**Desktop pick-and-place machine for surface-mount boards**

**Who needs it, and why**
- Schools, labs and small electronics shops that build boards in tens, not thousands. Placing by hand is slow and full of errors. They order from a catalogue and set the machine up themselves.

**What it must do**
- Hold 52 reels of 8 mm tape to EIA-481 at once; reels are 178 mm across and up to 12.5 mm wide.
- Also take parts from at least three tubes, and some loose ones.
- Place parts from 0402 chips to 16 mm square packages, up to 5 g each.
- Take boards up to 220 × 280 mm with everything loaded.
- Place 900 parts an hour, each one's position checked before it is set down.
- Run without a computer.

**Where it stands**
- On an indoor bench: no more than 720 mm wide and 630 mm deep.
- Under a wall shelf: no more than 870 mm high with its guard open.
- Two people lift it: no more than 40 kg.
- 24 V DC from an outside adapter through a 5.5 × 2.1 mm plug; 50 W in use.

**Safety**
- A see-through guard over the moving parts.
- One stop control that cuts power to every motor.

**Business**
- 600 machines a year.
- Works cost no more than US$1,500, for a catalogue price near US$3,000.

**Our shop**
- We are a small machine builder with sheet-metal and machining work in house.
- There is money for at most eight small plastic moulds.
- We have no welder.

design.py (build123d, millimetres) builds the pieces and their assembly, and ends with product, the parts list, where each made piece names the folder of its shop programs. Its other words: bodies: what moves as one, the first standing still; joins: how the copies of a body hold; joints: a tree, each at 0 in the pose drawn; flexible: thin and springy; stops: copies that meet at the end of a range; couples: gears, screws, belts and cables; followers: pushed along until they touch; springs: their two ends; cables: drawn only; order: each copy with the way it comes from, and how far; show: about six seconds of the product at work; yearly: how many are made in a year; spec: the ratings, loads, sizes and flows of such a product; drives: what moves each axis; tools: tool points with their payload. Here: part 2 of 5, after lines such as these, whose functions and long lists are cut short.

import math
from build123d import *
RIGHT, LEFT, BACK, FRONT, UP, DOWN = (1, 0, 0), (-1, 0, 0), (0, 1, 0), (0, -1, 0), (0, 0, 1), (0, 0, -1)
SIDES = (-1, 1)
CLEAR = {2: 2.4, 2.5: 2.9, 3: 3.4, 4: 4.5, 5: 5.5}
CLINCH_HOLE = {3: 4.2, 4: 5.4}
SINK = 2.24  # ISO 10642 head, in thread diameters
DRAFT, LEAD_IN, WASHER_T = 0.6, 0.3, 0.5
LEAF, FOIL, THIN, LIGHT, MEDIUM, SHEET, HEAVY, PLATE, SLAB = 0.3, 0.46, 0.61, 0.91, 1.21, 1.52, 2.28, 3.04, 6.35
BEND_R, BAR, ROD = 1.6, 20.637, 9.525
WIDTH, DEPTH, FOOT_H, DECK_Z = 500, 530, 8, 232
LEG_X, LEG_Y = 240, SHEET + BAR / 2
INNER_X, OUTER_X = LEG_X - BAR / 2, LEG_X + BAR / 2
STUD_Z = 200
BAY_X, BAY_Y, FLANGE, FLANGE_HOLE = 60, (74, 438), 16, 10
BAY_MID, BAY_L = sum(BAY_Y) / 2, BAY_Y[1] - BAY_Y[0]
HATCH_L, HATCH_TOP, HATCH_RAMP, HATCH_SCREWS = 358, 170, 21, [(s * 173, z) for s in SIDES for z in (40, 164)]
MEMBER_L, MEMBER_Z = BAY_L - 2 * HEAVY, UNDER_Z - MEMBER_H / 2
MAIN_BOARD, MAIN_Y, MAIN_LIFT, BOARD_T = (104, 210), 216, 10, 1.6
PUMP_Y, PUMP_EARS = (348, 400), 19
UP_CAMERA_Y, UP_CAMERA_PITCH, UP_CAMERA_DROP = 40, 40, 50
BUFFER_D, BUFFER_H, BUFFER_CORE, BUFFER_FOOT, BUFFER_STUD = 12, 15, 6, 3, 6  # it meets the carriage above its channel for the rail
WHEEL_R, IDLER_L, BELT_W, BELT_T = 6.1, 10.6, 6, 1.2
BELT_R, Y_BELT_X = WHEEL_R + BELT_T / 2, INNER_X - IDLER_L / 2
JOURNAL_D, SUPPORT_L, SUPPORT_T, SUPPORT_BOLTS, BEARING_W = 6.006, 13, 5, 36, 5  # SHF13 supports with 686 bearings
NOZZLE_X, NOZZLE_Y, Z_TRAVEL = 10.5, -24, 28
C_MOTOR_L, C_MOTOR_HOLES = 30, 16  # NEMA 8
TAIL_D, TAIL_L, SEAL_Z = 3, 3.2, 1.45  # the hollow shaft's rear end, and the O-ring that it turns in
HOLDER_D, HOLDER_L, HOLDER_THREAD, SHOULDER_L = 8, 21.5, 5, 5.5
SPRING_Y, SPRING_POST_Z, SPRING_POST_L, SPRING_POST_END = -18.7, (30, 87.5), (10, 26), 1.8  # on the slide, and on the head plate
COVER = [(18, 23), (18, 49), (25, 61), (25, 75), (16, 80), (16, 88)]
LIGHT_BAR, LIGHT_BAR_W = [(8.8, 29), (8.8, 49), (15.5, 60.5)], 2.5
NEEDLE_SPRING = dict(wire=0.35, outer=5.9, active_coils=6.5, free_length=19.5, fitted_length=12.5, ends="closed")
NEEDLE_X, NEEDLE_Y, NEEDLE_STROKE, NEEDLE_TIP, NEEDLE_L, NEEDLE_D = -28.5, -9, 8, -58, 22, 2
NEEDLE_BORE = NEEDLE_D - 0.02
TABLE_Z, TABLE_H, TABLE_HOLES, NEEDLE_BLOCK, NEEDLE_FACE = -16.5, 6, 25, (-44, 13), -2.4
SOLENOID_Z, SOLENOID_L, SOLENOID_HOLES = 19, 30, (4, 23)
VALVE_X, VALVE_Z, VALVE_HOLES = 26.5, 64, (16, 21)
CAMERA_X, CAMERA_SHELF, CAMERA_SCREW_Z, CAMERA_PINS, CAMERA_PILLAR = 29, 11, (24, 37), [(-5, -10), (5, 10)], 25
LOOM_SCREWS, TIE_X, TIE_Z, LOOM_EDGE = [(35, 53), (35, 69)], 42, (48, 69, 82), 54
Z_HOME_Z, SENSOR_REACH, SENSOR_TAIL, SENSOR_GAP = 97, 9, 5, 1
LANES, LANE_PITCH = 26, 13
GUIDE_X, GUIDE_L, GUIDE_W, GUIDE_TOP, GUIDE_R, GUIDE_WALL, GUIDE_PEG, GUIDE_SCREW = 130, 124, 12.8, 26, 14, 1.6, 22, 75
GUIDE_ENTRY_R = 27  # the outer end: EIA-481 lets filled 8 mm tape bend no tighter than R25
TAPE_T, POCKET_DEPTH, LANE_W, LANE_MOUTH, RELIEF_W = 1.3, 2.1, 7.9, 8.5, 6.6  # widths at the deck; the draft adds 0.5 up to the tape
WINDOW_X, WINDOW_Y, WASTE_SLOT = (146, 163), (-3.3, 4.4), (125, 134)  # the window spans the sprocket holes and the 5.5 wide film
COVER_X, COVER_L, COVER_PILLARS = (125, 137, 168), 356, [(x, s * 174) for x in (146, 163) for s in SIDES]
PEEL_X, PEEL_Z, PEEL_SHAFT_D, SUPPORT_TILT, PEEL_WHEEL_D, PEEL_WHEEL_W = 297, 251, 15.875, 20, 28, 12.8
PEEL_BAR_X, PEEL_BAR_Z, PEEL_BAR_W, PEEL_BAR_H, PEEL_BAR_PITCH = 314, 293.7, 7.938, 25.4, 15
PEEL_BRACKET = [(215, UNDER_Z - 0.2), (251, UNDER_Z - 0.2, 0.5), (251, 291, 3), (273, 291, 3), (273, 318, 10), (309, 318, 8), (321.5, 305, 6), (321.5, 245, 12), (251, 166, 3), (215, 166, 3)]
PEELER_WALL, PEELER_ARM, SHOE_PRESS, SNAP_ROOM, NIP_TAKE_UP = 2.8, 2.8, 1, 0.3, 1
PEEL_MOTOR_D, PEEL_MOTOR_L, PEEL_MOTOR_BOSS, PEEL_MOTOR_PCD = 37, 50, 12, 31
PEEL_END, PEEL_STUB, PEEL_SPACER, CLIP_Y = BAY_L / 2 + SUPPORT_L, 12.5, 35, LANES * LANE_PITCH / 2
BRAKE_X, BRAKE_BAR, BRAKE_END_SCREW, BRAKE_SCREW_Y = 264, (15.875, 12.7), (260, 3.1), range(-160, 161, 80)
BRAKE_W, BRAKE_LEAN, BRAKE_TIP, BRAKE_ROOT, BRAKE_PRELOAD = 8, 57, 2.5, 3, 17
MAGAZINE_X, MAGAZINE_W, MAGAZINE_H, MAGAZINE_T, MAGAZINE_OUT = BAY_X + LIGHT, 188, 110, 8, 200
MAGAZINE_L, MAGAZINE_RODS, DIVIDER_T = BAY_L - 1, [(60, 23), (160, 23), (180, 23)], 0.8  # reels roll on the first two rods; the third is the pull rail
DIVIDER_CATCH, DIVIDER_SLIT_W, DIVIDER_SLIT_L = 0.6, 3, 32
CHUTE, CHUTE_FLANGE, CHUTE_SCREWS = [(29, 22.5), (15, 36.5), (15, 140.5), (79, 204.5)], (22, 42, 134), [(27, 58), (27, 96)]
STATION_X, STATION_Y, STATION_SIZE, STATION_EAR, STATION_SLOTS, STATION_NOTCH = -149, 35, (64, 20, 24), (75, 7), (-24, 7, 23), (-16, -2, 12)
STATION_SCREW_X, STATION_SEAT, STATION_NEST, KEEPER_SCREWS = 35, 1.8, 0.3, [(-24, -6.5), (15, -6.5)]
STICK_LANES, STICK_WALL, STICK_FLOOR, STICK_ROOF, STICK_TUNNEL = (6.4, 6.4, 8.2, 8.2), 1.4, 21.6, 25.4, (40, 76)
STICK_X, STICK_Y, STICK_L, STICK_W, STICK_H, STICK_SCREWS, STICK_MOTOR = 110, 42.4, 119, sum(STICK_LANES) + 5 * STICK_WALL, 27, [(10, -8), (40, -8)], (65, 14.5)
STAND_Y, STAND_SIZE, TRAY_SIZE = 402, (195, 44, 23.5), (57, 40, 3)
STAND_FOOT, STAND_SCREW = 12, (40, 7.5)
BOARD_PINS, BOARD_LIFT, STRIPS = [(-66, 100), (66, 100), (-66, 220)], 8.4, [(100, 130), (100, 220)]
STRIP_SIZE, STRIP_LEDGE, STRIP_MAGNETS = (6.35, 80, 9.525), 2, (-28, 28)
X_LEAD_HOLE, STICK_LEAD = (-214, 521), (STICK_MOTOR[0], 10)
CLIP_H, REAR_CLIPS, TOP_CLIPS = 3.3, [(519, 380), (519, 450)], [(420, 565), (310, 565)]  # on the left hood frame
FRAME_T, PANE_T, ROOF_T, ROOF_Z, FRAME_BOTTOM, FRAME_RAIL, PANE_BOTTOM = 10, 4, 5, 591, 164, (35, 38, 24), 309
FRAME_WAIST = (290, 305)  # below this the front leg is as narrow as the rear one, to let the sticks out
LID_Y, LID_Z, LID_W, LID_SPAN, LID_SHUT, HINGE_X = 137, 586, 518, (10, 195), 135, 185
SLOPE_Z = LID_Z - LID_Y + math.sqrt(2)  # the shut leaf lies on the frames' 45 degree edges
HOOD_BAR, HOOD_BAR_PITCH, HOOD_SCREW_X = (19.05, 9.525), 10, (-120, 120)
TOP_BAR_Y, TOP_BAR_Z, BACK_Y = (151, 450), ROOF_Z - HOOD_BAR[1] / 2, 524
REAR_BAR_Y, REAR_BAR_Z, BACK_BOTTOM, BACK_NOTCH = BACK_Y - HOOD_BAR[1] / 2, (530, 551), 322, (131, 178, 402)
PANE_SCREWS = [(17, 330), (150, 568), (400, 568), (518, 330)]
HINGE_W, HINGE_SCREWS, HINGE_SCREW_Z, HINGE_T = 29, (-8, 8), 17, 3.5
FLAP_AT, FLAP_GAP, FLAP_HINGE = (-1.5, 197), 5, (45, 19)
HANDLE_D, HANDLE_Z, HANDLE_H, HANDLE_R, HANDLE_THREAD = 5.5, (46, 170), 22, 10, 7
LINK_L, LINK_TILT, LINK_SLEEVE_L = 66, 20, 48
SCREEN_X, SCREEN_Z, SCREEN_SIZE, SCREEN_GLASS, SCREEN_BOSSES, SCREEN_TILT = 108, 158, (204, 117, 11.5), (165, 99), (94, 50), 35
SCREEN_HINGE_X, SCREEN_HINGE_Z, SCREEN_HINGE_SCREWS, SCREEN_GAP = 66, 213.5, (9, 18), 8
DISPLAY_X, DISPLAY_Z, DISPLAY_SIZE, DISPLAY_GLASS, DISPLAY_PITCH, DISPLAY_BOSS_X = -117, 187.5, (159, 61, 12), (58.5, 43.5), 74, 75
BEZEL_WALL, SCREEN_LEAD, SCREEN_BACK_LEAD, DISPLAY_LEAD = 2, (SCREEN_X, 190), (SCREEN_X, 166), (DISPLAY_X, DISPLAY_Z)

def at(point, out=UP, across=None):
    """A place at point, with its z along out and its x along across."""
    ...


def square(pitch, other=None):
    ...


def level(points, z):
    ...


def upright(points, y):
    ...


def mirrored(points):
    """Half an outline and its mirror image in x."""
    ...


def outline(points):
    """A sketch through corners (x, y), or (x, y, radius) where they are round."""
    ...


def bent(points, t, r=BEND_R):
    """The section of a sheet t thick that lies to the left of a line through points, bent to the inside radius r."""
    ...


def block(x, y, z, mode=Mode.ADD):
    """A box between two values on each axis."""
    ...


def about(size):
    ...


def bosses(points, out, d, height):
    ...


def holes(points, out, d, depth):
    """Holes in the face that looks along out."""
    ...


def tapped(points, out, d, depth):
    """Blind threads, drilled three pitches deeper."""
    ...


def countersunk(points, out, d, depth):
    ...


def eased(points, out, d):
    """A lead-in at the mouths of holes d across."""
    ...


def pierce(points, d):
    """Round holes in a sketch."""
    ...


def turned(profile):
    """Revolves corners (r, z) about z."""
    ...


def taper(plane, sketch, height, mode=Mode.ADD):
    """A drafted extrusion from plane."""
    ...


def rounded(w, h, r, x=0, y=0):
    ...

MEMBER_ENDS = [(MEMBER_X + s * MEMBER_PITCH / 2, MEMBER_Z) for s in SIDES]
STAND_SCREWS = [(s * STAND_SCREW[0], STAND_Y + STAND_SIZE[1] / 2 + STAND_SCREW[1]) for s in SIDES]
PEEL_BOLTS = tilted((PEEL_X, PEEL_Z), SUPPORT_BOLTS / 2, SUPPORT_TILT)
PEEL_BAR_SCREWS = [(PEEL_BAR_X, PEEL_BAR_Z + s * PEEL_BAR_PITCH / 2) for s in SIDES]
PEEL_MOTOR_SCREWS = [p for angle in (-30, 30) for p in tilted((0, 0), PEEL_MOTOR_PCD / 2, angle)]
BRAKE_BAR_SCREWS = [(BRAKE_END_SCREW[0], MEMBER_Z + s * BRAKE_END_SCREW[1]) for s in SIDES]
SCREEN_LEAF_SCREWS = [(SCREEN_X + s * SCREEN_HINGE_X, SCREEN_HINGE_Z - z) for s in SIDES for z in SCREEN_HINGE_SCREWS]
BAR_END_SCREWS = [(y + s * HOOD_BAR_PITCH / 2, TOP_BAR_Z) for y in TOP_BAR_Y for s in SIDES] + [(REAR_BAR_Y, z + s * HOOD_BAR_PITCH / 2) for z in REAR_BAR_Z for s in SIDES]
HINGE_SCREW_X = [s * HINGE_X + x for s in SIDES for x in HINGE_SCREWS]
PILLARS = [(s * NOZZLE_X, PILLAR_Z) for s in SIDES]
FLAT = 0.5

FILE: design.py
def make_needle_block():
    """Rides on the small ball slide; its top tab faces the needle-up sensor."""
    with BuildPart() as bar:
        low, high = (z - TABLE_Z for z in NEEDLE_BLOCK)
        with BuildSketch(Plane.YZ):
            add(outline([(NEEDLE_FACE, low), (3, low), (3, high), (-16, high), (-16, high - 4), (NEEDLE_FACE, high - 4, 3.3)]))
        extrude(amount=4.5, both=True)
        holes([(0, NEEDLE_FACE, s * TABLE_HOLES / 2) for s in SIDES], FRONT, CLEAR[2.5], 6)
        tapped([(0, 0, high)], UP, 3, 6.5)
        holes([(0, 0, low)], DOWN, NEEDLE_BORE, NEEDLE_L + NEEDLE_TIP - NEEDLE_BLOCK[0] + 1)
        eased([(0, 0, low)], DOWN, NEEDLE_BORE)
    return bar.part


NEEDLE = [(0.3, 0), (0.6, 0.8), (0.6, 3), (NEEDLE_D / 2, 5)]


def make_needle():
    """Its tip enters the tape's 1.5 mm sprocket holes."""
    with BuildPart() as needle:
        turned([(0, 0), *NEEDLE, (NEEDLE_D / 2, NEEDLE_L), (0, NEEDLE_L)])
    return needle.part


def cover_shape(inset):
    """The head cover's outline, round at the top."""
    with BuildSketch() as sketch:
        add(outline(mirrored([(x - inset, z + 4 * inset * (k == 0)) for k, (x, z) in enumerate(COVER)])))
        with Locations((0, COVER[-1][1])):
            Circle(COVER[-1][0] - inset)
    return sketch.sketch


def make_head_cover():
    """The two slots show the vacuum of each nozzle as a bar of light."""
    with BuildPart() as cover:
        with BuildSketch():
            add(cover_shape(0))
            for s in SIDES:
                for (x0, z0), (x1, z1) in zip(LIGHT_BAR, LIGHT_BAR[1:]):
                    SlotCenterPoint((s * (x0 + x1) / 2, (z0 + z1) / 2), (s * x1, z1), LIGHT_BAR_W, mode=Mode.SUBTRACT)
            pierce(PILLARS, 3)
        extrude(amount=HEAVY)
    return cover.part


def make_head_board():
    with BuildPart() as board:
        with BuildSketch():
            add(cover_shape(0.5))
            pierce(PILLARS, 3.2)
        extrude(amount=BOARD_T)
    return board.part


def make_camera_bracket():
    with BuildPart() as bracket:
        extrude(Plane.YZ * bent([(NOZZLE_Y - 14, 0), (0, 0), (0, CAMERA_SCREW_Z[1] + 6 - CAMERA_SHELF)], SHEET), amount=7.5, both=True)
        holes([(0, 0, z - CAMERA_SHELF) for z in CAMERA_SCREW_Z], BACK, CLEAR[3], SHEET)
        holes([(x, NOZZLE_Y + y, SHEET) for x, y in CAMERA_PINS], UP, CLEAR[2], SHEET)
    return bracket.part


def make_loom_plate():
    with BuildPart() as plate:
        with BuildSketch():
            add(outline([(37.5, 30, 1), (LOOM_EDGE, 30, 1), (LOOM_EDGE, 88, 1), (32, 88, 9), (32, 45, 1), (37.5, 45, 1)]))
            pierce(LOOM_SCREWS + [(TIE_X, z) for z in TIE_Z], CLEAR[3])
        extrude(amount=SHEET)
    return plate.part


# ---------------------------------------------------------------- feeders and peelers

GUIDE_ROOF, GUIDE_LEAN, GUIDE_FOOT = TAPE_T + POCKET_DEPTH + GUIDE_WALL, math.tan(math.radians(DRAFT)), GUIDE_TOP - GUIDE_ENTRY_R - 1


def guide_core(inset):
    """What lies deeper than inset under a guide's top and its two round ends."""
    with BuildPart() as core:
        top = GUIDE_TOP - inset
        foot, head = (inset + z * GUIDE_LEAN for z in (GUIDE_FOOT, top))
        side = outline([(foot, GUIDE_FOOT), (GUIDE_L - foot, GUIDE_FOOT), (GUIDE_L - head, top, GUIDE_ENTRY_R - inset), (head, top, GUIDE_R - inset)])
        extrude(Plane.XZ * side, amount=GUIDE_W, both=True)
    return core.part


def guide_channel(middle, mouth, depth):
    """A drafted way of this depth over a guide's top and round both its ends, where it is wider."""
    with BuildPart() as channel:
        edge = [(-1, mouth / 2), (GUIDE_R, mouth / 2), (GUIDE_R + 10, middle / 2)] if mouth > middle else [(-1, middle / 2)]
        edge += [(GUIDE_L - x, y) for x, y in edge[::-1]]
        extrude(outline([(x, -y) for x, y in edge] + edge[::-1]), amount=GUIDE_TOP + 1, dir=UP, taper=-DRAFT)
        add(guide_core(depth), mode=Mode.SUBTRACT)
    return channel.part


def make_tape_guide():
    """One lane: the filled tape comes up round the wide outer end, and leaves empty down round the inner one, all the way on two ledges with room between them for its pockets."""
    with BuildPart() as room:
        taper(Plane.XY, rounded(GUIDE_L, GUIDE_W - 2 * GUIDE_WALL, 1, x=GUIDE_L / 2), GUIDE_TOP)
        add(guide_core(GUIDE_ROOF), mode=Mode.INTERSECT)
    with BuildPart() as guide:
        taper(Plane.XY, rounded(GUIDE_L, GUIDE_W, 0.8, x=GUIDE_L / 2), GUIDE_TOP)
        extrude(Plane.XZ * outline([(0, GUIDE_FOOT), (GUIDE_L, GUIDE_FOOT), (GUIDE_L, GUIDE_TOP, GUIDE_ENTRY_R), (0, GUIDE_TOP, GUIDE_R)]), amount=GUIDE_W, both=True, mode=Mode.INTERSECT)
        add(room.part, mode=Mode.SUBTRACT)
        add(guide_channel(LANE_W, LANE_MOUTH, TAPE_T), mode=Mode.SUBTRACT)
        add(guide_channel(RELIEF_W, RELIEF_W, TAPE_T + POCKET_DEPTH), mode=Mode.SUBTRACT)
        with Locations((GUIDE_SCREW, 0, 0)):
            Cone(2.7, 2.95, GUIDE_TOP - GUIDE_ROOF, align=(Align.CENTER, Align.CENTER, Align.MIN))
            Cone(1.15, 1, 14, align=(Align.CENTER, Align.CENTER, Align.MIN), mode=Mode.SUBTRACT)
        with Locations((GUIDE_PEG, 0, -2.5)):
            Cone(1.6, 1.85, GUIDE_TOP - GUIDE_ROOF + 2.5, align=(Align.CENTER, Align.CENTER, Align.MIN))
    return guide.part


def make_tape_cover():
    """Holds a bank's tapes down; the film is peeled back over each window's outer edge, which is rounded and polished, and the lip turns spent tape down."""
    with BuildPart() as cover:
        lip, knee, edge = (x - GUIDE_X for x in COVER_X)
        extrude(Plane.XZ * bent([(lip, 1), (lip, GUIDE_TOP - 8), (knee, GUIDE_TOP), (edge, GUIDE_TOP)], FOIL), amount=COVER_L / 2, both=True)
        with BuildSketch(Plane.XY.offset(GUIDE_TOP)):
            with Locations((sum(WINDOW_X) / 2 - GUIDE_X, sum(WINDOW_Y) / 2)), GridLocations(1, LANE_PITCH, 1, LANES):
                RectangleRounded(WINDOW_X[1] - WINDOW_X[0], WINDOW_Y[1] - WINDOW_Y[0], 0.3)
            with Locations(*[(x - GUIDE_X, y) for x, y in COVER_PILLARS]):
                Circle(CLEAR[3] / 2)
        extrude(amount=FOIL, mode=Mode.SUBTRACT)
    return cover.part


BRAKE_FACE = BRAKE_X + BRAKE_BAR[0] / 2


def make_tape_brake():
    """A leaf for each lane presses the tape on its guide's outer end with 2.7 N. The drag of 1.5 N holds it at its index against the film's pull."""
    with BuildPart() as comb:
        lean, low = math.radians(BRAKE_LEAN), GUIDE_TOP - GUIDE_ENTRY_R
        out, along = Vector(math.cos(lean), 0, math.sin(lean)), Vector(-math.sin(lean), 0, math.cos(lean))
        touch = Vector(GUIDE_X + GUIDE_L - GUIDE_ENTRY_R - low * GUIDE_LEAN - BRAKE_FACE, 0, DECK_Z + low - MEMBER_Z) + out * (GUIDE_ENTRY_R - TAPE_T)
        reach, tip = touch.X / along.X, touch + along * BRAKE_TIP
        extrude(Plane.XZ * bent([(tip.X, tip.Z), (0, touch.Z - reach * along.Z), (0, -BRAKE_BAR[1] / 2)], LEAF, 4 * LEAF), amount=CLIP_Y, both=True)
        with BuildSketch(Plane(tip, BACK, out)):
            with GridLocations(LANE_PITCH, 1, LANES + 1, 1):
                SlotOverall(2 * (reach + BRAKE_TIP - BRAKE_ROOT), LANE_PITCH - BRAKE_W, rotation=90)
        extrude(amount=1, both=True, mode=Mode.SUBTRACT)
        holes([(LEAF, y, 0) for y in BRAKE_SCREW_Y], RIGHT, CLEAR[3], LEAF)
    return comb.part


def make_brake_bar():
    with BuildPart() as bar:
        Box(BRAKE_BAR[0], MEMBER_L, BRAKE_BAR[1])
        for s in SIDES:
            tapped([(x - BRAKE_X, s * MEMBER_L / 2, z - MEMBER_Z) for x, z in BRAKE_BAR_SCREWS], (0, s, 0), 3, 9)
        tapped([(BRAKE_BAR[0] / 2, y, 0) for y in BRAKE_SCREW_Y], RIGHT, 3, 7)
    return bar.part


def make_brake_strip():
    """Clamps the tape brake's back along its bar."""
    with BuildPart() as strip:
        with BuildSketch():
            RectangleRounded(2 * CLIP_Y, BRAKE_BAR[1], 2)
            pierce([(y, 0) for y in BRAKE_SCREW_Y], CLEAR[3])
        extrude(amount=HEAVY)
    return strip.part


def make_peel_bracket():
    """Slots under the heads of the bar's screws set the peelers' nip. The bar is drawn at their top; it is pushed down until a middle shoe lifts at 4.6 N, and clamped."""
    with BuildPart() as bracket:
        with BuildSketch():
            add(outline([(x - PEEL_X, z - PEEL_Z, *r) for x, z, *r in PEEL_BRACKET]))
            pierce([(0, 0)], 11)
            pierce([(x - PEEL_X, z - PEEL_Z) for x, z in PEEL_BOLTS + MEMBER_ENDS], CLEAR[4])
            with Locations(*[(x - PEEL_X, z - PEEL_Z - NIP_TAKE_UP / 2) for x, z in PEEL_BAR_SCREWS]):
                SlotCenterToCenter(NIP_TAKE_UP, CLEAR[4], rotation=90, mode=Mode.SUBTRACT)
            pierce([(x - PEEL_X, z - PEEL_Z) for x, z in BRAKE_BAR_SCREWS], CLEAR[3])
        extrude(amount=HEAVY)
    return bracket.part


def make_peel_bar():
    with BuildPart() as bar:
        Box(PEEL_BAR_W, MEMBER_L, PEEL_BAR_H)
        for s in SIDES:
            tapped([(0, s * MEMBER_L / 2, z - PEEL_BAR_Z) for x, z in PEEL_BAR_SCREWS], (0, s, 0), 4, 11.5)
    return bar.part


CLIP_GROOVE = (6, 1.35)  # DIN 6799 12
PEEL_NECK, PEEL_BODY = 4.1, MEMBER_L / 2 - 5.5
PEEL_FLAT = (JOURNAL_D, PEEL_END + 2, PEEL_END + PEEL_STUB)


def make_peel_shaft():
    with BuildPart() as shaft:
        r, j, (root, w) = PEEL_SHAFT_D / 2, JOURNAL_D / 2, CLIP_GROOVE
        half = [(r, CLIP_Y), (root, CLIP_Y), (root, CLIP_Y + w), (r, CLIP_Y + w), (r, PEEL_BODY - 1), (r - 1, PEEL_BODY), (PEEL_NECK, PEEL_BODY), (PEEL_NECK, PEEL_END - BEARING_W), (j, PEEL_END - BEARING_W)]
        ends = [[(j, end - 0.4), (j - 0.4, end), (0, end)] for end in (PEEL_END + 0.5, PEEL_END + PEEL_STUB)]
        turned([(x, -z) for x, z in reversed(half + ends[0])] + half + ends[1])
        block((j - FLAT, r), about(JOURNAL_D), PEEL_FLAT[1:], Mode.SUBTRACT)
    return shaft.part


DAMPING_RING, RING_SEAT = (15.6, 2), (9.7, 2.6)  # bore and cord; radius and depth of its seat


def make_peel_wheel():
    """Pulls one lane's film. At 2.5 N on the rim it slips on its damping ring, which it squeezes by 12 per cent in a seat packed with grease: 0.91 Nm for a bank."""
    with BuildPart() as wheel:
        r, w, (seat, deep), bore = PEEL_WHEEL_D / 2, PEEL_WHEEL_W, RING_SEAT, PEEL_SHAFT_D / 2 + 0.15
        turned([(seat, 0), (r, 0), (r - 0.14, w), (r - 2.1, w), (r - 2.25, deep + 2), (bore + 2.15, deep + 2), (bore + 2, w), (bore, w), (bore + 0.12, deep), (seat, deep)])
    return wheel.part


def make_peeler():
    """Clips over the bar. Once the bar is set, its sprung shoe presses the film on the wheel with 5 to 7 N, and still peels with 1 N when the acetal has settled.
    The shoe holds the barb up against the bar, so the room to click in lies under the roof. It is drawn as it is moulded, into the wheel."""
    with BuildPart() as peeler:
        w, h, t, shoe = PEEL_BAR_W / 2, PEEL_BAR_H / 2, PEELER_WALL, PEEL_Z + PEEL_WHEEL_D / 2 - SHOE_PRESS - PEEL_BAR_Z
        roof = h + SNAP_ROOM
        with BuildSketch() as sketch:
            add(outline([(-w, -h + 3), (-w, roof), (w, roof), (w, -h), (w - 0.7, -h), (w - 0.7, -h - 0.8), (w + 0.8, -h - 3.4), (w + t, -h - 3.4), (w + t, roof + 2.2), (w, roof + 6.5), (w - 2, roof + 6.5),
                         (w - 1.5, roof + t), (-w - t, roof + t), (-w - t, -h + 3)]))
            add(bent([(-w - 0.5, roof + t), (-14, roof + t), (-31, -4), (-31, shoe), (-10, shoe)], PEELER_ARM, 4))
        taper(Plane.XY, sketch.sketch, PEEL_WHEEL_W - 0.4)
    return peeler.part


def make_peel_motor_plate():
    with BuildPart() as plate:
        with BuildSketch():
            RectangleRounded(SUPPORT_BOLTS + 10, PEEL_MOTOR_D, 8)
            pierce([(0, 0)], PEEL_MOTOR_BOSS + 0.2)
            pierce([(s * SUPPORT_BOLTS / 2, 0) for s in SIDES], 4)
            pierce(PEEL_MOTOR_SCREWS, CLEAR[3])
        extrude(amount=PLATE)
    return plate.part


def make_magazine_end():
    with BuildPart() as end:
        with BuildSketch():
            add(outline([(0, 2 * HATCH_RAMP, 3), (HATCH_RAMP + 15, 0, 3), (MAGAZINE_W, 0, 3), (MAGAZINE_W, MAGAZINE_H, 10), (0, MAGAZINE_H, 3)]))
            with Locations((MAGAZINE_W - 22, 74)):
                SlotOverall(50, 22, rotation=90, mode=Mode.SUBTRACT)
            pierce(MAGAZINE_RODS + CHUTE_SCREWS, CLEAR[4])
        extrude(amount=MAGAZINE_T / 2, both=True)
        for s in SIDES:  # sunk on both sides, so that one piece serves at either end
            countersunk([(*p, s * MAGAZINE_T / 2) for p in MAGAZINE_RODS + CHUTE_SCREWS], (0, 0, s), 4, MAGAZINE_T)
    return end.part


def make_magazine_rod():
    with BuildPart() as rod:
        Cylinder(ROD / 2, MAGAZINE_L - 2 * MAGAZINE_T)
        for s in SIDES:
            tapped([(0, 0, s * (MAGAZINE_L / 2 - MAGAZINE_T))], (0, 0, s), 4, 10)
    return rod.part


CHUTE_END = MAGAZINE_L / 2 - MAGAZINE_T


def make_waste_chute():
    """Roofs the reels under the deck's slot, and leads spent tape down behind them; each tape's end is fed into it when its lane is loaded."""
    with BuildPart() as chute:
        (wide, low, high), back = CHUTE_FLANGE, CHUTE[1][0] - MEDIUM
        extrude(Plane.XZ * bent(CHUTE, MEDIUM), amount=CHUTE_END - 3.5, both=True)
        extrude(Plane.XY.offset(low) * bent([(back + wide, CHUTE_END), (back, CHUTE_END), (back, -CHUTE_END), (back + wide, -CHUTE_END)], MEDIUM), amount=high - low, dir=UP)
        holes(upright(CHUTE_SCREWS, CHUTE_END), BACK, CLINCH_HOLE[4], 2 * CHUTE_END)
    return chute.part


def make_divider():
    """Stands between each two reels, snapped over the rods that they roll on; only the two outer lips catch, and a slit over each rod lets them spring aside."""
    with BuildPart() as divider:
        ((x0, z), (x1, _)), seat = MAGAZINE_RODS[:2], ROD + 0.05
        with BuildSketch():
            add(outline([(x0 - 12, z - 9, 2), (x1 + 12, z - 9, 2), (x1 + 12, z + 25, 10), (x1 - 25, MAGAZINE_H, 15), (x0 + 25, MAGAZINE_H, 15), (x0 - 12, z + 25, 10)]))
            pierce(MAGAZINE_RODS[:2], seat)
            with Locations((x0 + DIVIDER_CATCH / 2, z - 5), (x1 - DIVIDER_CATCH / 2, z - 5)):
                Rectangle(seat - DIVIDER_CATCH, 10, mode=Mode.SUBTRACT)
            with Locations(*MAGAZINE_RODS[:2]):
                SlotOverall(2 * DIVIDER_SLIT_L, DIVIDER_SLIT_W, rotation=90, mode=Mode.SUBTRACT)
        extrude(amount=DIVIDER_T / 2, both=True)
    return divider.part


# ---------------------------------------------------------------- tooling

def make_nozzle_station():
    """A nozzle is slid into its slot from behind, its flange 0.3 under the keeper, and is left in a shallow nest; the holder stays 0.3 over the keeper as it takes hold."""
    with BuildPart() as station:
        (w, d, h), (left, right, low) = STATION_SIZE, STATION_NOTCH
        block(about(w), about(d), (0, h))
        block(about(STATION_EAR[0] + 2), about(d), (0, STATION_EAR[1]))
        block((left, right), about(d), (low, h), Mode.SUBTRACT)
        for width, depth in ((7.4, STATION_SEAT), (5.8, 15)):
            with BuildSketch(Plane.XY.offset(h)):
                with Locations(*[(x, d / 2) for x in STATION_SLOTS]):
                    SlotCenterToCenter(d, width, rotation=90)
            extrude(amount=-depth, mode=Mode.SUBTRACT)
        holes([(x, 0, h) for x in STATION_SLOTS], UP, 7.4, STATION_SEAT + STATION_NEST)
        holes([(s * STATION_SCREW_X, 0, STATION_EAR[1]) for s in SIDES], UP, CLEAR[3], STATION_EAR[1])
        holes([(*p, h) for p in KEEPER_SCREWS], UP, 1.7, 8)
    return station.part


def make_nozzle_keeper():
    with BuildPart() as keeper:
        with BuildSketch():
            add(rounded(STATION_SIZE[0], 14, 1, y=7 - STATION_SIZE[1] / 2))
            with Locations(*[(x, 4) for x in STATION_SLOTS]):
                SlotCenterToCenter(8, 4.4, rotation=90, mode=Mode.SUBTRACT)
            pierce(KEEPER_SCREWS, CLEAR[2])
        extrude(amount=THIN)
    return keeper.part


def make_stick_feeder():
    """Four lanes on two leaning leaves: a small motor shakes the parts toward the nose. Each stick comes in from the right, between hood leg and peeler, and a tunnel holds its end down."""
    with BuildPart() as feeder:
        track = STICK_H - 7
        with BuildSketch(Plane.XZ):
            add(outline([(0, 0), (STICK_L, 0), (STICK_L, 16), (112, 16), (112, 5), (45, 5), (47, 17), (35, 17), (33, 5), (21, 5), (21, 17, 4), (0, 17, 3)]))
            add(outline([(6, track), (56, track), (54, 7.5), (98, 7.5), (103, track), (STICK_L, track), (STICK_L, STICK_H - 2), (STICK_TUNNEL[1], STICK_H - 2), (STICK_TUNNEL[1], STICK_H), (6, STICK_H)]))
            for x in (47.5, 101):
                add(outline([(x, 4), (x + 1.4, 4), (x + 7, track + 1), (x + 5.6, track + 1)]))
        extrude(amount=STICK_W / 2, both=True)
        for k, w in enumerate(STICK_LANES):
            y = sum(STICK_LANES[:k]) + (k + 1) * STICK_WALL - STICK_W / 2
            block((10, STICK_L), (y, y + w), (STICK_FLOOR, STICK_ROOF), Mode.SUBTRACT)
            block((10, STICK_TUNNEL[0]), (y, y + w), (STICK_ROOF, STICK_H), Mode.SUBTRACT)
        holes([(STICK_MOTOR[0], -STICK_W / 2, STICK_MOTOR[1])], FRONT, 10.2, STICK_W)
        holes([(*p, 0) for p in STICK_SCREWS], DOWN, 2.3, 9)
        holes([(*STICK_LEAD, 0)], DOWN, 4, STICK_MOTOR[1])
        holes([(*STICK_LEAD, 0)], DOWN, 12, 2)  # room for the deck's grommet
    return feeder.part

def make_tray_stand():
    """Its rear leg has a foot that is screwed to the deck. The head clears parts of 5 mm on it; taller ones go in a tray set on the deck."""
    with BuildPart() as stand:
        w, d, h = STAND_SIZE
        extrude(Plane.YZ * bent([(d / 2 + STAND_FOOT, SHEET), (d / 2, SHEET), (d / 2, h), (-d / 2, h), (-d / 2, 0)], SHEET), amount=w / 2, both=True)
        extrude(Plane.XZ * outline(mirrored([(w / 2 - 6, 0), (w / 2 - 6, 5), (w / 2 - 5, h - 12), (w / 2, h - 4), (w / 2, h)])), amount=d, both=True, mode=Mode.INTERSECT)
        holes([(x, y - STAND_Y, SHEET) for x, y in STAND_SCREWS], UP, CLEAR[3], SHEET)
    return stand.part


def make_chip_tray():
    """Two matt fields for loose parts."""
    with BuildPart() as tray:
        w, d, h = TRAY_SIZE
        taper(Plane.XY, rounded(w, d, 2), h)
        for s in SIDES:
            extrude(Plane.XY.offset(h) * rounded(22, d - 4, 1.5, x=s * 15.5), amount=1.4, dir=DOWN, mode=Mode.SUBTRACT)
        holes([(0, 0, 0)], DOWN, 6.1, 2)
    return tray.part


BOARD_PIN = [(7, 0), (7, 2.5), (6.5, 3), (2.5, 3), (2.5, BOARD_LIFT), (1, BOARD_LIFT), (1, BOARD_LIFT + 1.1), (0.7, BOARD_LIFT + 1.4)]


def make_board_pin():
    """The board lies on its shoulder; the spigot enters a tooling hole, or is pushed up to the board's edge."""
    with BuildPart() as pin:
        turned([(0, 0), *BOARD_PIN, (0, BOARD_PIN[-1][1])])
        holes([(0, 0, 0)], DOWN, 8.1, 2)
    return pin.part


def make_locating_strip():
    """The board's edge lies on its ledge, level with the pins' shoulders, and against its fence."""
    with BuildPart() as strip:
        w, length, h = STRIP_SIZE
        block(about(w), about(length), (0, h))
        block((-w / 2, STRIP_LEDGE - w / 2), about(length), (BOARD_LIFT, h), Mode.SUBTRACT)
        holes([(0, y, 0) for y in STRIP_MAGNETS], DOWN, 4.1, 2)
    return strip.part


# ---------------------------------------------------------------- hood

def make_hood_frame():
    with BuildPart() as frame:
        (front, top, rear), knee = FRAME_RAIL, SLOPE_Z - FRAME_RAIL[0] * (math.sqrt(2) - 1)
        with BuildSketch():
            add(outline([(0, FRAME_BOTTOM, 4), (rear, FRAME_BOTTOM, 4), (rear, FRAME_WAIST[0], 12), (front, FRAME_WAIST[1], 12), (front, knee, 20), (front + ROOF_Z - top - knee, ROOF_Z - top, 20),
                         (DEPTH - rear, ROOF_Z - top, 12), (DEPTH - rear, FRAME_BOTTOM, 4), (DEPTH, FRAME_BOTTOM, 4), (DEPTH, ROOF_Z, 4), (ROOF_Z - SLOPE_Z, ROOF_Z), (0, SLOPE_Z, 6)]))
            pierce([(y, STUD_Z) for y in (LEG_Y, DEPTH - LEG_Y)], CLEAR[4])
            pierce(BAR_END_SCREWS, CLEAR[3])
            pierce(PANE_SCREWS, 3)
        extrude(amount=FRAME_T / 2, both=True)
    return frame.part


def make_side_pane():
    """Screwed to its frame, so that it comes off only with a tool; its notches clear the bars' screws."""
    with BuildPart() as pane:
        with BuildSketch():
            add(outline([(0, PANE_BOTTOM, 5), (DEPTH, PANE_BOTTOM, 5), (DEPTH, ROOF_Z, 5), (ROOF_Z - SLOPE_Z + 1, ROOF_Z), (0, SLOPE_Z - 1, 6)]))
            for y in TOP_BAR_Y:
                add(rounded(24, 18, 3, y, ROOF_Z), mode=Mode.SUBTRACT)
            add(rounded(32, 42, 3, DEPTH, sum(REAR_BAR_Z) / 2), mode=Mode.SUBTRACT)
            pierce(PANE_SCREWS, 4)
        extrude(amount=PANE_T / 2, both=True)
    return pane.part


def hood_bar(screws, link=False):
    with BuildPart() as bar:
        Box(2 * OUTER_X, *HOOD_BAR)
        for s in SIDES:
            tapped([(s * OUTER_X, k * HOOD_BAR_PITCH / 2, 0) for k in SIDES], (s, 0, 0), 3, 7.5)
        holes([(x, 0, HOOD_BAR[1] / 2) for x in screws], UP, 3, HOOD_BAR[1])
        if link:
            tapped([(0, -HOOD_BAR[0] / 2, 0)], FRONT, 3, 8)
    return bar.part


def make_hinge_bar():
    return hood_bar([*HOOD_SCREW_X, *HINGE_SCREW_X])


def make_hood_bar():
    return hood_bar(HOOD_SCREW_X, link=True)


def make_roof():
    with BuildPart() as roof:
        with BuildSketch():
            add(outline(mirrored([(LID_W / 2, LID_Y + 2.5, 2), (LID_W / 2, DEPTH, 5)])))
            pierce([(x, y) for x in HOOD_SCREW_X for y in TOP_BAR_Y], 4)
        extrude(amount=ROOF_T)
    return roof.part


def make_back_pane():
    with BuildPart() as pane:
        (x0, x1, z), half = BACK_NOTCH, OUTER_X - 0.5
        with BuildSketch():
            add(outline([(-half, BACK_BOTTOM, 3), (x0, BACK_BOTTOM, 3), (x0, z, 9), (x1, z, 9), (x1, BACK_BOTTOM, 3), (half, BACK_BOTTOM, 3), (half, ROOF_Z - 0.5, 3), (-half, ROOF_Z - 0.5, 3)]))
            pierce([(x, z) for x in HOOD_SCREW_X for z in REAR_BAR_Z], 4)
        extrude(amount=PANE_T)
    return pane.part


def make_lid_leaf():
    with BuildPart() as leaf:
        with BuildSketch():
            add(rounded(LID_W, LID_SPAN[1] - LID_SPAN[0], 8, y=sum(LID_SPAN) / 2))
            pierce([(x, HINGE_SCREW_Z) for x in HINGE_SCREW_X], CLEAR[3])
        extrude(amount=PANE_T)
    return leaf.part


def make_lid_flap():
    with BuildPart() as flap:
        with BuildSketch():
            add(rounded(LID_W, LID_SPAN[1] - LID_SPAN[0], 8, y=sum(LID_SPAN) / 2))
            for s in SIDES:
                add(rounded(HINGE_W + 6, 30, 3, s * HINGE_X, LID_SPAN[0]), mode=Mode.SUBTRACT)
            pierce([(s * HINGE_X, z) for s in SIDES for z in HANDLE_Z], CLEAR[3])
        extrude(amount=PANE_T)
    return flap.part


def make_handle():
    with BuildPart() as handle:
        half = (HANDLE_Z[1] - HANDLE_Z[0]) / 2
        with BuildLine(Plane.XZ):
            FilletPolyline((-half, 0), (-half, HANDLE_H), (half, HANDLE_H), (half, 0), radius=HANDLE_R)
        with BuildSketch():
            with Locations((-half, 0)):
                Circle(HANDLE_D / 2)
        sweep()
        tapped([(s * half, 0, 0) for s in SIDES], DOWN, 3, HANDLE_THREAD)
    return handle.part


# ---------------------------------------------------------------- displays

def bezel(size, r, windows, glass, screws):
    """A drafted shell, open at z = 0, with windows in its face and bosses for tapping screws."""
    with BuildPart() as shell:
        w, h, deep = size
        taper(Plane.XY, rounded(w, h, r), deep)
        fillet(shell.edges().group_by(Axis.Z)[-1], 1.5)
        taper(Plane.XY, rounded(w - 2 * BEZEL_WALL, h - 2 * BEZEL_WALL, r - BEZEL_WALL), deep - BEZEL_WALL, Mode.SUBTRACT)
        for x in windows:
            extrude(rounded(*glass, 0.5, x), amount=deep, dir=UP, mode=Mode.SUBTRACT)
        with Locations(*screws):
            Cone(2.7, 2.85, deep - BEZEL_WALL, align=(Align.CENTER, Align.CENTER, Align.MIN))
            Cone(0.88, 0.79, deep - BEZEL_WALL - 0.5, align=(Align.CENTER, Align.CENTER, Align.MIN), mode=Mode.SUBTRACT)
    return shell.part


def make_screen_bezel():
    return bezel(SCREEN_SIZE, 7, [0], SCREEN_GLASS, square(2 * SCREEN_BOSSES[0], 2 * SCREEN_BOSSES[1]))


def make_display_bezel():
    return bezel(DISPLAY_SIZE, 4, about(DISPLAY_PITCH), DISPLAY_GLASS, [(s * DISPLAY_BOSS_X, 0) for s in SIDES])


def make_screen_back():
    with BuildPart() as back:
        with BuildSketch():
            RectangleRounded(*SCREEN_SIZE[:2], 7)
            pierce(square(2 * SCREEN_BOSSES[0], 2 * SCREEN_BOSSES[1]), CLEAR[2])
            pierce([(x - SCREEN_X, z - SCREEN_Z) for x, z in SCREEN_LEAF_SCREWS], CLEAR[3])
            pierce([(0, SCREEN_BACK_LEAD[1] - SCREEN_Z)], 14)
            add(rounded(30, 34, 3, 62, -25), mode=Mode.SUBTRACT)  # the way to the display's SD card
        extrude(amount=SHEET)
    return back.part


# ---------------------------------------------------------------- standard parts

KEY = {2: 1.5, 2.5: 2, 3: 2.5, 4: 3, 5: 4}


def hexagon(across, z0, z1, mode=Mode.ADD):
    extrude(Plane.XY.offset(z0) * outline([(across / math.sqrt(3) * math.cos(k * math.pi / 3), across / math.sqrt(3) * math.sin(k * math.pi / 3)) for k in range(6)]), amount=z1 - z0, dir=UP, mode=mode)


def shank(d, length):
    return [(0, -length), (0.38 * d, -length), (d / 2, 0.12 * d - length)]


def cap_screw(d, length):
    with BuildPart() as screw:
        r = {2: 1.9, 2.5: 2.25, 3: 2.75, 4: 3.5, 5: 4.25}[d]
        turned([*shank(d, length), (d / 2, 0), (r, 0), (r, 0.9 * d), (r - 0.1 * d, d), (0, d)])
        hexagon(KEY[d], 0.45 * d, d, Mode.SUBTRACT)
    return screw.part


def button_screw(d, length):
    with BuildPart() as screw:
        turned([*shank(d, length), (d / 2, 0), (0.95 * d, 0), (0.95 * d, 0.08 * d), (0.86 * d, 0.23 * d), (0.65 * d, 0.43 * d), (0.4 * d, 0.55 * d), (0, 0.55 * d)])
        hexagon(0.62 * d, 0.2 * d, d, Mode.SUBTRACT)
    return screw.part


def sems_screw(d, length):
    """A button head screw with its captive washer, which bears on z = 0."""
    with BuildPart() as screw:
        with Locations((0, 0, WASHER_T)):
            add(button_screw(d, length))
        bosses([(0, 0, 0)], UP, 7, WASHER_T)
    return screw.part


def hex_screw(d, length):
    with BuildPart() as screw:
        turned([*shank(d, length), (d / 2, 0), (0, 0)])
        hexagon(1.75 * d, 0, 0.7 * d)
    return screw.part


def sunk_screw(d, length):
    with BuildPart() as screw:
        turned([*shank(d, length), (d / 2, (1 - SINK) * d / 2), (SINK * d / 2, 0), (0, 0)])
        hexagon(0.64 * d, -0.44 * d, 0, Mode.SUBTRACT)
    return screw.part


def set_screw(d, length):
    with BuildPart() as screw:
        turned([*shank(d, length), (d / 2, 0), (0, 0)])
        hexagon(d / 2, -1.56, 0, Mode.SUBTRACT)
    return screw.part


def tapping_screw(d, length):
    with BuildPart() as screw:
        turned([(0, -length), (0.1 * d, -length), (d / 2, 0.8 * d - length), (d / 2, 0), (0.95 * d, 0), (0.95 * d, 0.48 * d), (0.63 * d, 0.83 * d), (0, 0.83 * d)])
        for x, y in ((d, 0.25 * d), (0.25 * d, d)):
            block(about(x), about(y), (0.38 * d, d), Mode.SUBTRACT)
    return screw.part


def ring(bore, outside, height, z=0):
    with BuildPart() as part:
        turned([(bore / 2, z), (outside / 2, z), (outside / 2, z + height), (bore / 2, z + height)])
    return part.part


def round_part(profile):
    with BuildPart() as part:
        turned(profile)
    return part.part


def pin(d, length, edge):
    return round_part([(0, 0), (d / 2 - edge, 0), (d / 2, edge), (d / 2, length - edge), (d / 2 - edge, length), (0, length)])


def spring_post(length):
    """A spring's hook goes through the cross hole."""
    with BuildPart() as post:
        add(pin(3, length, 0.3))
        holes([(1.5, 0, length - SPRING_POST_END)], RIGHT, 1.2, 3)
    return post.part


def nut(d, across, height):
    with BuildPart() as part:
        hexagon(across, 0, height)
        holes([(0, 0, 0)], DOWN, d, height)
    return part.part


def wing_nut():
    with BuildPart() as part:
        turned([(0, 0), (4, 0), (3.2, 5.2), (0, 5.2)])
        extrude(Plane.XZ * outline(mirrored([(3.6, 1.9), (7.6, 4.8), (10, 9.2), (6.8, 10.4), (2.6, 5.2)])), amount=0.8, both=True)
        holes([(0, 0, 0)], DOWN, 4, 11)
    return part.part


def clinch_nut(d, outside, height):
    return round_part([(d / 2, -0.9), (CLINCH_HOLE[d] / 2, -0.9), (CLINCH_HOLE[d] / 2, 0), (outside / 2, 0), (outside / 2, height), (d / 2, height)])


def pillar(d, across, length, male=0):
    """A hexagon pillar, tapped at the top, and below tapped too or with a stud."""
    with BuildPart() as part:
        hexagon(across, 0, length)
        holes([(0, 0, length)], UP, d, 3 * d)
        bosses([(0, 0, 0)], DOWN, d, male) if male else holes([(0, 0, 0)], DOWN, d, 3 * d)
    return part.part


def o_ring(bore, cord):
    with BuildPart() as part:
        Torus((bore + cord) / 2, cord / 2)
    return part.part


def ball(d):
    with BuildPart() as part:
        Sphere(d / 2)
    return part.part


def e_clip(groove, outside, thickness):
    with BuildPart() as clip:
        with BuildSketch():
            Circle(outside / 2)
            pierce([(0, 0)], groove)
            with Locations((outside / 2, 0)):
                Rectangle(outside, 0.84 * groove, mode=Mode.SUBTRACT)
        extrude(amount=thickness)
    return clip.part


def grommet(hole, wall):
    return round_part([(hole / 2 - 1.5, -1.5), (hole / 2 + 2, -1.5), (hole / 2 + 2, 0), (hole / 2, 0), (hole / 2, wall), (hole / 2 + 2, wall), (hole / 2 + 2, wall + 1.5), (hole / 2 - 1.5, wall + 1.5)])


def cable_clip():
    """Sticks on by z = 0, and holds a 4 mm lead that runs along x."""
    with BuildPart() as clip:
        block(about(12), about(8), (0, 1))
        bosses([(-3, 0, CLIP_H)], RIGHT, 6, 6)
        holes([(6, 0, CLIP_H)], RIGHT, 4.1, 12)
        block(about(6), about(2.6), (CLIP_H, 2 * CLIP_H), Mode.SUBTRACT)
    return clip.part


def cable_tie(points, head):
    """A band drawn tight round corners (x, y, radius)."""
    with BuildPart() as tie:
        with BuildSketch():
            add(outline(points))
            offset(amount=0.9)
            add(rounded(4, 4, 0.5, *head))
            add(outline(points), mode=Mode.SUBTRACT)
        extrude(amount=1.25, both=True)
    return tie.part


# ---------------------------------------------------------------- bought units

def stator(size, length, pitch, d, pilot, bore):
    """A stepper's case, its mounting face at z = 0 and its socket toward +y."""
    with BuildPart() as case:
        half, corner = size / 2, size / 11
        extrude(outline(mirrored([(half - corner, -half), (half, corner - half), (half, half - corner), (half - corner, half)])), amount=length, dir=DOWN)
        bosses([(0, 0, 0)], UP, pilot, 2 if size > 30 else 1.5)
        block(about(size * 0.4), (half, half + 3.5), (1 - length, 9 - length))
        holes([(0, 0, 2)], UP, bore, length + 2 - (1 if size < 30 else 0))
        holes([(0, 0, -6)], UP, size / 2 + 0.6, length - 12)
        holes([(*p, 0) for p in square(pitch)], UP, d, 1.7 * d)
        if size > 30:
            holes([(0, 0, -length)], DOWN, 9, 1)
            holes([(*p, -length) for p in square(pitch)], DOWN, 6.4, 2.4)
            bosses([(*p, 2.4 - length) for p in square(pitch)], DOWN, 5.4, 2.1)
            for way in (RIGHT, BACK):
                with Locations(*[at((*p, -length), UP, way) for p in square(pitch)]):
                    Box(3, 0.7, 3, mode=Mode.SUBTRACT)
        else:
            holes([(*p, -length) for p in square(pitch)], DOWN, d, 1)
            holes([(0, 0, -length)], DOWN, 5, 4.5)
    return case.part


def rotor(length, reach, rear=0):
    """A 42 mm stepper's rotor, with a flat on each end of its 5 mm shaft."""
    with BuildPart() as part:
        bosses([(0, 0, -length - rear)], UP, 5, length + rear + reach)
        bosses([(0, 0, 6.05 - length)], UP, 21, length - 12.1)
        block((2.5 - FLAT, 3), about(5), (3, reach), Mode.SUBTRACT)
        if rear:
            block((2.5 - FLAT, 3), about(5), (-length - rear, -length - 3), Mode.SUBTRACT)
    return part.part


def hollow_rotor():
    end, tail, r = SHOULDER_L + HOLDER_THREAD, -C_MOTOR_L - TAIL_L, TAIL_D / 2
    return round_part([(1, tail), (r - 0.25, tail), (r, tail + 0.6), (r, 5 - C_MOTOR_L), (2.4, 5 - C_MOTOR_L), (2.4, 6.05 - C_MOTOR_L), (5, 6.05 - C_MOTOR_L), (5, -6.05), (2.4, -6.05), (2.4, 2), (3.5, 2),
                       (3.5, SHOULDER_L), (2.5, SHOULDER_L), (2.5, end), (1, end)])


def air_swivel():
    """Screws into the motor's case. The shaft's tail turns inside it, in a greased O-ring that is squeezed by 18 per cent."""
    bore, (low, high) = TAIL_D / 2 + 0.1, (SEAL_Z + z for z in about(1.3))
    return round_part([(bore, -4), (2.5, -4), (2.5, 0), (4, 0), (4, 9), (1.6, 9), (1.9, 13), (1.3, 15), (1, 15), (1, TAIL_L + 0.8), (bore, TAIL_L + 0.8), (bore, high), (2.32, high), (2.32, low), (bore, low)])


def rail(w, h, length, places, bore, seat, deep):
    """A profile rail along x, standing on z = 0."""
    with BuildPart() as part:
        groove = [(w / 2, 0), (w / 2, 0.55 * h), (w / 2 - 0.09 * h, 0.68 * h), (w / 2, 0.81 * h), (w / 2, h)]
        extrude(Plane.YZ * outline(mirrored(groove)), amount=length / 2, both=True)
        holes([(x, 0, h) for x in places], UP, bore, h)
        holes([(x, 0, h) for x in places], UP, seat, deep)
    return part.part


def carriage(w, h, length, body, rail_w, rail_h, low, pitches, depth):
    with BuildPart() as part:
        block(about(length), about(w - 0.6), (low, h - 0.4))
        block(about(body), about(w), (low, h))
        block(about(length), about(rail_w + 0.1), (0, rail_h + 0.05), Mode.SUBTRACT)
        holes([(*p, h) for p in square(*pitches)], UP, 3, depth)
    return part.part


def pulley(bore):
    """GT2, 20 teeth; the belt's middle at z = 0, the hub above."""
    with BuildPart() as part:
        turned([(bore / 2, -4.3), (8, -4.3), (8, -3.5), (WHEEL_R, -3.5), (WHEEL_R, 3.5), (8, 3.5), (8, 11), (bore / 2, 11)])
        with PolarLocations(WHEEL_R, 20):
            Box(1.5, 1, 7, mode=Mode.SUBTRACT)
        holes([(8, 0, 7.3)], RIGHT, 4, 8)
    return part.part


def buffer_core():
    """A steel pin with a foot, an M4 stud and a socket for a 3 mm key."""
    with BuildPart() as part:
        r, core = BUFFER_D / 2, BUFFER_CORE / 2
        turned([(0, -BUFFER_STUD), (2, -BUFFER_STUD), (2, 0), (r, 0), (r, BUFFER_FOOT), (core, BUFFER_FOOT), (core, BUFFER_H), (0, BUFFER_H)])
        with BuildSketch(Plane.XY.offset(BUFFER_H)):
            RegularPolygon(1.5, 6, major_radius=False)
        extrude(amount=-3, mode=Mode.SUBTRACT)
    return part.part


def buffer_sleeve():
    r, core = BUFFER_D / 2, BUFFER_CORE / 2
    return round_part([(core, BUFFER_FOOT), (r, BUFFER_FOOT), (r, BUFFER_H), (core, BUFFER_H)])


def idler_wheel():
    return round_part([(4.05, 1), (9, 1), (9, 1.8), (WHEEL_R, 1.8), (WHEEL_R, IDLER_L - 1.8), (9, IDLER_L - 1.8), (9, IDLER_L - 1), (4.05, IDLER_L - 1), (4.05, IDLER_L - 2), (3.55, IDLER_L - 2), (3.55, 2), (4.05, 2)])


def idler_hub():
    return round_part([(2.55, 0), (4, 0), (4, 1.95), (3.5, 1.95), (3.5, IDLER_L - 1.95), (4, IDLER_L - 1.95), (4, IDLER_L), (2.55, IDLER_L)])


def belt(wheels):
    """A belt that runs anticlockwise round wheels (x, y, side): side is -1 where it lies on its back. Teeth"""
    with BuildPart() as part:
        with BuildSketch():
            for shift, mode in ((BELT_T / 2, Mode.ADD), (-BELT_T / 2, Mode.SUBTRACT)):
                runs = []
                for (x0, y0, s0), (x1, y1, s1) in zip(wheels, wheels[1:] + wheels[:1]):
                    angle = math.atan2(y1 - y0, x1 - x0) + math.asin((s0 - s1) * BELT_R / math.hypot(x1 - x0, y1 - y0))
                    out = Vector(math.sin(angle), -math.cos(angle))
                    runs.append((Vector(x0, y0) + out * (s0 * BELT_R + shift), Vector(x1, y1) + out * (s1 * BELT_R + shift)))
                with BuildLine():
                    for (a, b), (c, _) in zip(runs, runs[1:] + runs[:1]):
                        Line(a, b)
                        TangentArc(b, c, tangent=b - a)
                make_face(mode=mode)
        extrude(amount=BELT_W / 2, both=True)
    return part.part


COUPLING_L = 24


def coupling(low, high, outside, disc=False):
    """Two hubs with a set screw each: in one piece, or with a spring disc between them."""
    with BuildPart() as part:
        r, mid = outside / 2, COUPLING_L / 2
        waist = [(r, mid - 1.5), (r - 1.5, mid - 1.5), (r - 1.5, mid + 1.5), (r, mid + 1.5)] * disc
        turned([(low / 2, 0), (r, 0), *waist, (r, COUPLING_L), (high / 2, COUPLING_L), *[(high / 2, mid), (low / 2, mid)] * (low != high)])
        holes([(r, 0, z) for z in (5, COUPLING_L - 5)], RIGHT, 4, r)
    return part.part


def shaft_support():
    """SHF13: its flange along x on z = 0, its slit lug toward +y."""
    with BuildPart() as part:
        with BuildSketch():
            add(outline(mirrored([(5.2, -11.4), (SUPPORT_BOLTS / 2 + 2.3, -5), (SUPPORT_BOLTS / 2 + 2.3, 5), (5.2, 11.4)])))
            with Locations(*[(s * SUPPORT_BOLTS / 2, 0) for s in SIDES]):
                Circle(5.5)
        extrude(amount=SUPPORT_T)
        bosses([(0, 0, 0)], UP, 25, SUPPORT_L)
        block(about(16), (0, 16), (0, SUPPORT_L))
        holes([(0, 0, 0)], DOWN, 13, SUPPORT_L)
        block(about(1.5), (0, 16), (0, SUPPORT_L), Mode.SUBTRACT)
        block((8, 13), (7.8, 16), (SUPPORT_T, SUPPORT_L), Mode.SUBTRACT)
        holes([(s * SUPPORT_BOLTS / 2, 0, 0) for s in SIDES], DOWN, CLEAR[4], SUPPORT_T)
        holes([(8, 11.6, 9)], RIGHT, 4, 17)
        holes([(8, 11.6, 9)], RIGHT, CLEAR[4], 8)
    return part.part


def gearmotor():
    with BuildPart() as part:
        r, boss = PEEL_MOTOR_D / 2, PEEL_MOTOR_BOSS / 2
        turned([(0, -PEEL_MOTOR_L), (r - 2, -PEEL_MOTOR_L), (r - 2, -24), (r, -24), (r, 0), (boss, 0), (boss, 3), (3.05, 3), (3.05, -5), (0, -5)])
        holes(level(PEEL_MOTOR_SCREWS, 0), UP, 3, 6)
    return part.part


def gearmotor_shaft():
    with BuildPart() as part:
        bosses([(0, 0, -4.95)], UP, 6, 21)
        block((3 - FLAT, 3), about(6), (4, 17), Mode.SUBTRACT)
    return part.part


def sensor():
    """A flat proximity switch: its screw at the origin, its sensing end toward +x."""
    with BuildPart() as part:
        block((-4, SENSOR_REACH), about(8), (0, 7.4))
        block((-4, 4), about(8), (SENSOR_TAIL, 7.4), Mode.SUBTRACT)
        holes([(0, 0, 0)], DOWN, 3.2, SENSOR_TAIL)
    return part.part


def slide_bed():
    with BuildPart() as part:
        block(about(35), about(6), (0, 3))
        holes([(s * TABLE_HOLES / 2, 0, 0) for s in SIDES], DOWN, 2.5, 3)
    return part.part


def slide_table():
    with BuildPart() as part:
        block(about(35), about(10), (0.8, TABLE_H))
        block(about(35), about(6.1), (0, 3.05), Mode.SUBTRACT)
        holes([(s * TABLE_HOLES / 2, 0, TABLE_H) for s in SIDES], UP, 2.5, 3)
    return part.part


def solenoid():
    with BuildPart() as part:
        block(about(14), about(-2 * NEEDLE_Y), (0, SOLENOID_L))
        holes([(0, 0, 0)], DOWN, 3.6, SOLENOID_L)
        holes([(0, 0, 4)], DOWN, 7.2, 14 + NEEDLE_STROKE)
        for s in SIDES:
            holes([(0, -s * NEEDLE_Y, z) for z in SOLENOID_HOLES], (0, s, 0), 3, 4)
    return part.part


def plunger():
    nose, low, top = NEEDLE_BLOCK[1] - SOLENOID_Z, 4 + NEEDLE_STROKE, SOLENOID_L + NEEDLE_SPRING["fitted_length"]
    return round_part([(0, nose - 5), (1.5, nose - 5), (1.5, nose), (1.75, nose), (1.75, low), (3.55, low), (3.55, low + 14), (1.75, low + 14), (1.75, top), (1.15, top), (1.15, top + 0.64),
                       (1.75, top + 0.64), (1.75, top + 1.8), (0, top + 1.8)])


def valve_body():
    """A 10 mm three-way valve: barbs for pump and nozzle on top, the vent behind its filter."""
    with BuildPart() as part:
        block(about(10), (-12, 0), (13, 24))
        bosses([(0, y, 24) for y in (-9.5, -3.5)], UP, 3.2, 5)
        holes([(0, y, 29) for y in (-9.5, -3.5)], UP, 1.6, 4.5)
        holes([(0, 0, z) for z in VALVE_HOLES], BACK, 2.2, 12)
    return part.part


def valve_coil():
    with BuildPart() as part:
        block(about(10), (-12, 0), (0, 13))
    return part.part


def down_camera():
    with BuildPart() as part:
        block(about(15), about(26), (-BOARD_T, 0))
        block((0, 17), about(12), (-BOARD_T, 0))
        block((9, 15), about(8), (0, 4))
        block(about(11), about(11), (-8, -BOARD_T))
        turned([(0, -8), (4, -8), (4, -20), (4.8, -20), (4.8, -24), (0, -24)])
        holes([(*p, 0) for p in CAMERA_PINS], UP, 2.2, BOARD_T)
    return part.part


def down_light():
    with BuildPart() as part:
        extrude(rounded(15, 26, 2), amount=BOARD_T, dir=DOWN)
        bosses([(0, 0, -BOARD_T)], DOWN, 15, 5)
        holes([(0, 0, 0)], UP, 9, 7)
        holes([(*p, 0) for p in CAMERA_PINS], UP, 2.2, BOARD_T)
    return part.part


def up_camera():
    with BuildPart() as part:
        extrude(rounded(48, 30, 2), amount=BOARD_T, dir=DOWN)
        block(about(16), about(16), (0, 8))
        turned([(0, 8), (6, 8), (6, 18), (7, 18), (7, 23), (0, 23)])
        holes([(s * UP_CAMERA_PITCH / 2, 0, 0) for s in SIDES], UP, 3.2, BOARD_T)
    return part.part


def pump():
    """A 27 mm diaphragm pump along x."""
    with BuildPart() as part:
        bosses([(-26, 0, 0)], RIGHT, 24.4, 34)
        bosses([(8, 0, 0)], RIGHT, 27, 21)
        bosses([(29, s * 6, 0) for s in SIDES], RIGHT, 3.2, 7)  # for the 4 x 2.5 tube
        holes([(36, s * 6, 0) for s in SIDES], RIGHT, 2, 9)
    return part.part


PUMP_Z = 16


def pump_mount():
    with BuildPart() as part:
        block(about(16), about(2 * PUMP_EARS + 9), (0, 3))
        bosses([(-8, 0, PUMP_Z)], RIGHT, 29, 16)
        holes([(8, 0, PUMP_Z)], RIGHT, 23.6, 16)
        holes([(0, s * PUMP_EARS, 3) for s in SIDES], UP, CLEAR[3], 3)
    return part.part


def display(glass, body, deep):
    """A display module: the glass stands in the bezel's window, the body is taped behind it."""
    with BuildPart() as part:
        extrude(rounded(glass[0] - 0.4, glass[1] - 0.4, 0.6), amount=BEZEL_WALL - 0.2, dir=UP)
        block(about(body[0]), about(body[1]), (-deep, 0))
    return part.part


def rocker_switch():
    with BuildPart() as part:
        block(about(19), about(12.7), (-11, 0))
        block(about(21), about(15), (0, 2))
        for s in SIDES:
            block((s * 3.1, s * 3.9), about(4.8), (-17.1, -11))
        extrude(Plane.XZ * outline([(-8.3, 2), (8.3, 2), (8.3, 3), (0, 3.2), (-8.3, 5.1)]), amount=5, both=True)
    return part.part


def hinge_half(width, r, leaf, middle, fixed):
    """Half a hinge about x: the outer knuckles if it is the fixed half, else the middle one; leaf is its plate's (y, z)."""
    with BuildPart() as part:
        block(about(width), *leaf)
        bosses([(-width / 2, 0, 0)], RIGHT, 2 * r, width)
        for x0, x1 in ([about(middle + 0.2)] if fixed else [(-width / 2, -middle / 2), (middle / 2, width / 2)]):
            holes([(x0, 0, 0)], LEFT, 2 * r + 0.3, x1 - x0)
        bosses([(-width / 2, 0, 0)], RIGHT, 0.8 * r, width) if fixed else holes([(width / 2, 0, 0)], RIGHT, 0.8 * r + 0.06, width)
    return part.part


def lid_hinge(fixed):
    with BuildPart() as part:
        under = TOP_BAR_Z - HOOD_BAR[1] / 2 - LID_Z
        add(hinge_half(HINGE_W, 4, ((0, 20), (under - 1.5, under)) if fixed else ((1 - HINGE_T, 1), (0, 23)), 15, fixed))
        if fixed:
            for s in SIDES:
                block((s * 7.6, s * HINGE_W / 2), (0, 3), (under, -2))
            holes([(x, TOP_BAR_Y[0] - LID_Y, under) for x in HINGE_SCREWS], UP, CLEAR[3], 1.5)
        else:
            holes([(x, 1, HINGE_SCREW_Z) for x in HINGE_SCREWS], BACK, 3, HINGE_T)
    return part.part


def flap_hinge(fixed):
    return hinge_half(FLAP_HINGE[0], 2.3, ((0.5, 2.5) if fixed else (-2.5, -0.5), (-FLAP_HINGE[1], -1.2)), 23, fixed)


def screen_hinge(fixed):
    with BuildPart() as part:
        s = 1 if fixed else -1
        add(hinge_half(13, 3.5, ((0, s * SCREEN_GAP / 2), (-23, 0)), 6, fixed))
        holes([(0, s * SCREEN_GAP / 2, -z) for z in SCREEN_HINGE_SCREWS], (0, s, 0), 3, SCREEN_GAP / 2)
    return part.part


def loom_link():
    """A close-wound spring with an eye at each end; it hangs along -z."""
    with BuildPart() as part:
        bosses([(0, -0.4, z) for z in (0, -LINK_L)], BACK, 7, 0.8)
        bosses([(0, 0, -3.2)], DOWN, 3.4, LINK_L - 6.4)
        holes([(0, -2, z) for z in (0, -LINK_L)], FRONT, 3.4, 4)
    return part.part


# ---------------------------------------------------------------- where the copies stand

PLACES = {}


def copies(piece, *spots):
    """Adds copies of a piece at these places, and gives their names."""
    known = PLACES.setdefault(piece, [])
    known += spots
    return [f"{piece}-{k + 1}" for k in range(len(known) - len(spots), len(known))]


def facing(piece, out, points, *frames):
    """Copies at points, their z along out; once in each of the frames, if there are any."""
    return copies(piece, *[frame * at(p, out) for frame in frames or [Pos()] for p in points])


def placed(piece, shape):
    return [spot * shape for spot in PLACES[piece]]


BANKS = [Pos(0, BAY_MID) * Rot(0, 0, 180), Pos(0, BAY_MID)]  # left, right
ENDS = [Pos(0, BAY_Y[0]), Pos(0, BAY_Y[1]) * Rot(0, 0, 180)]  # front, rear

# Base
floor = copies("Floor", Pos(0, 0, FOOT_H))
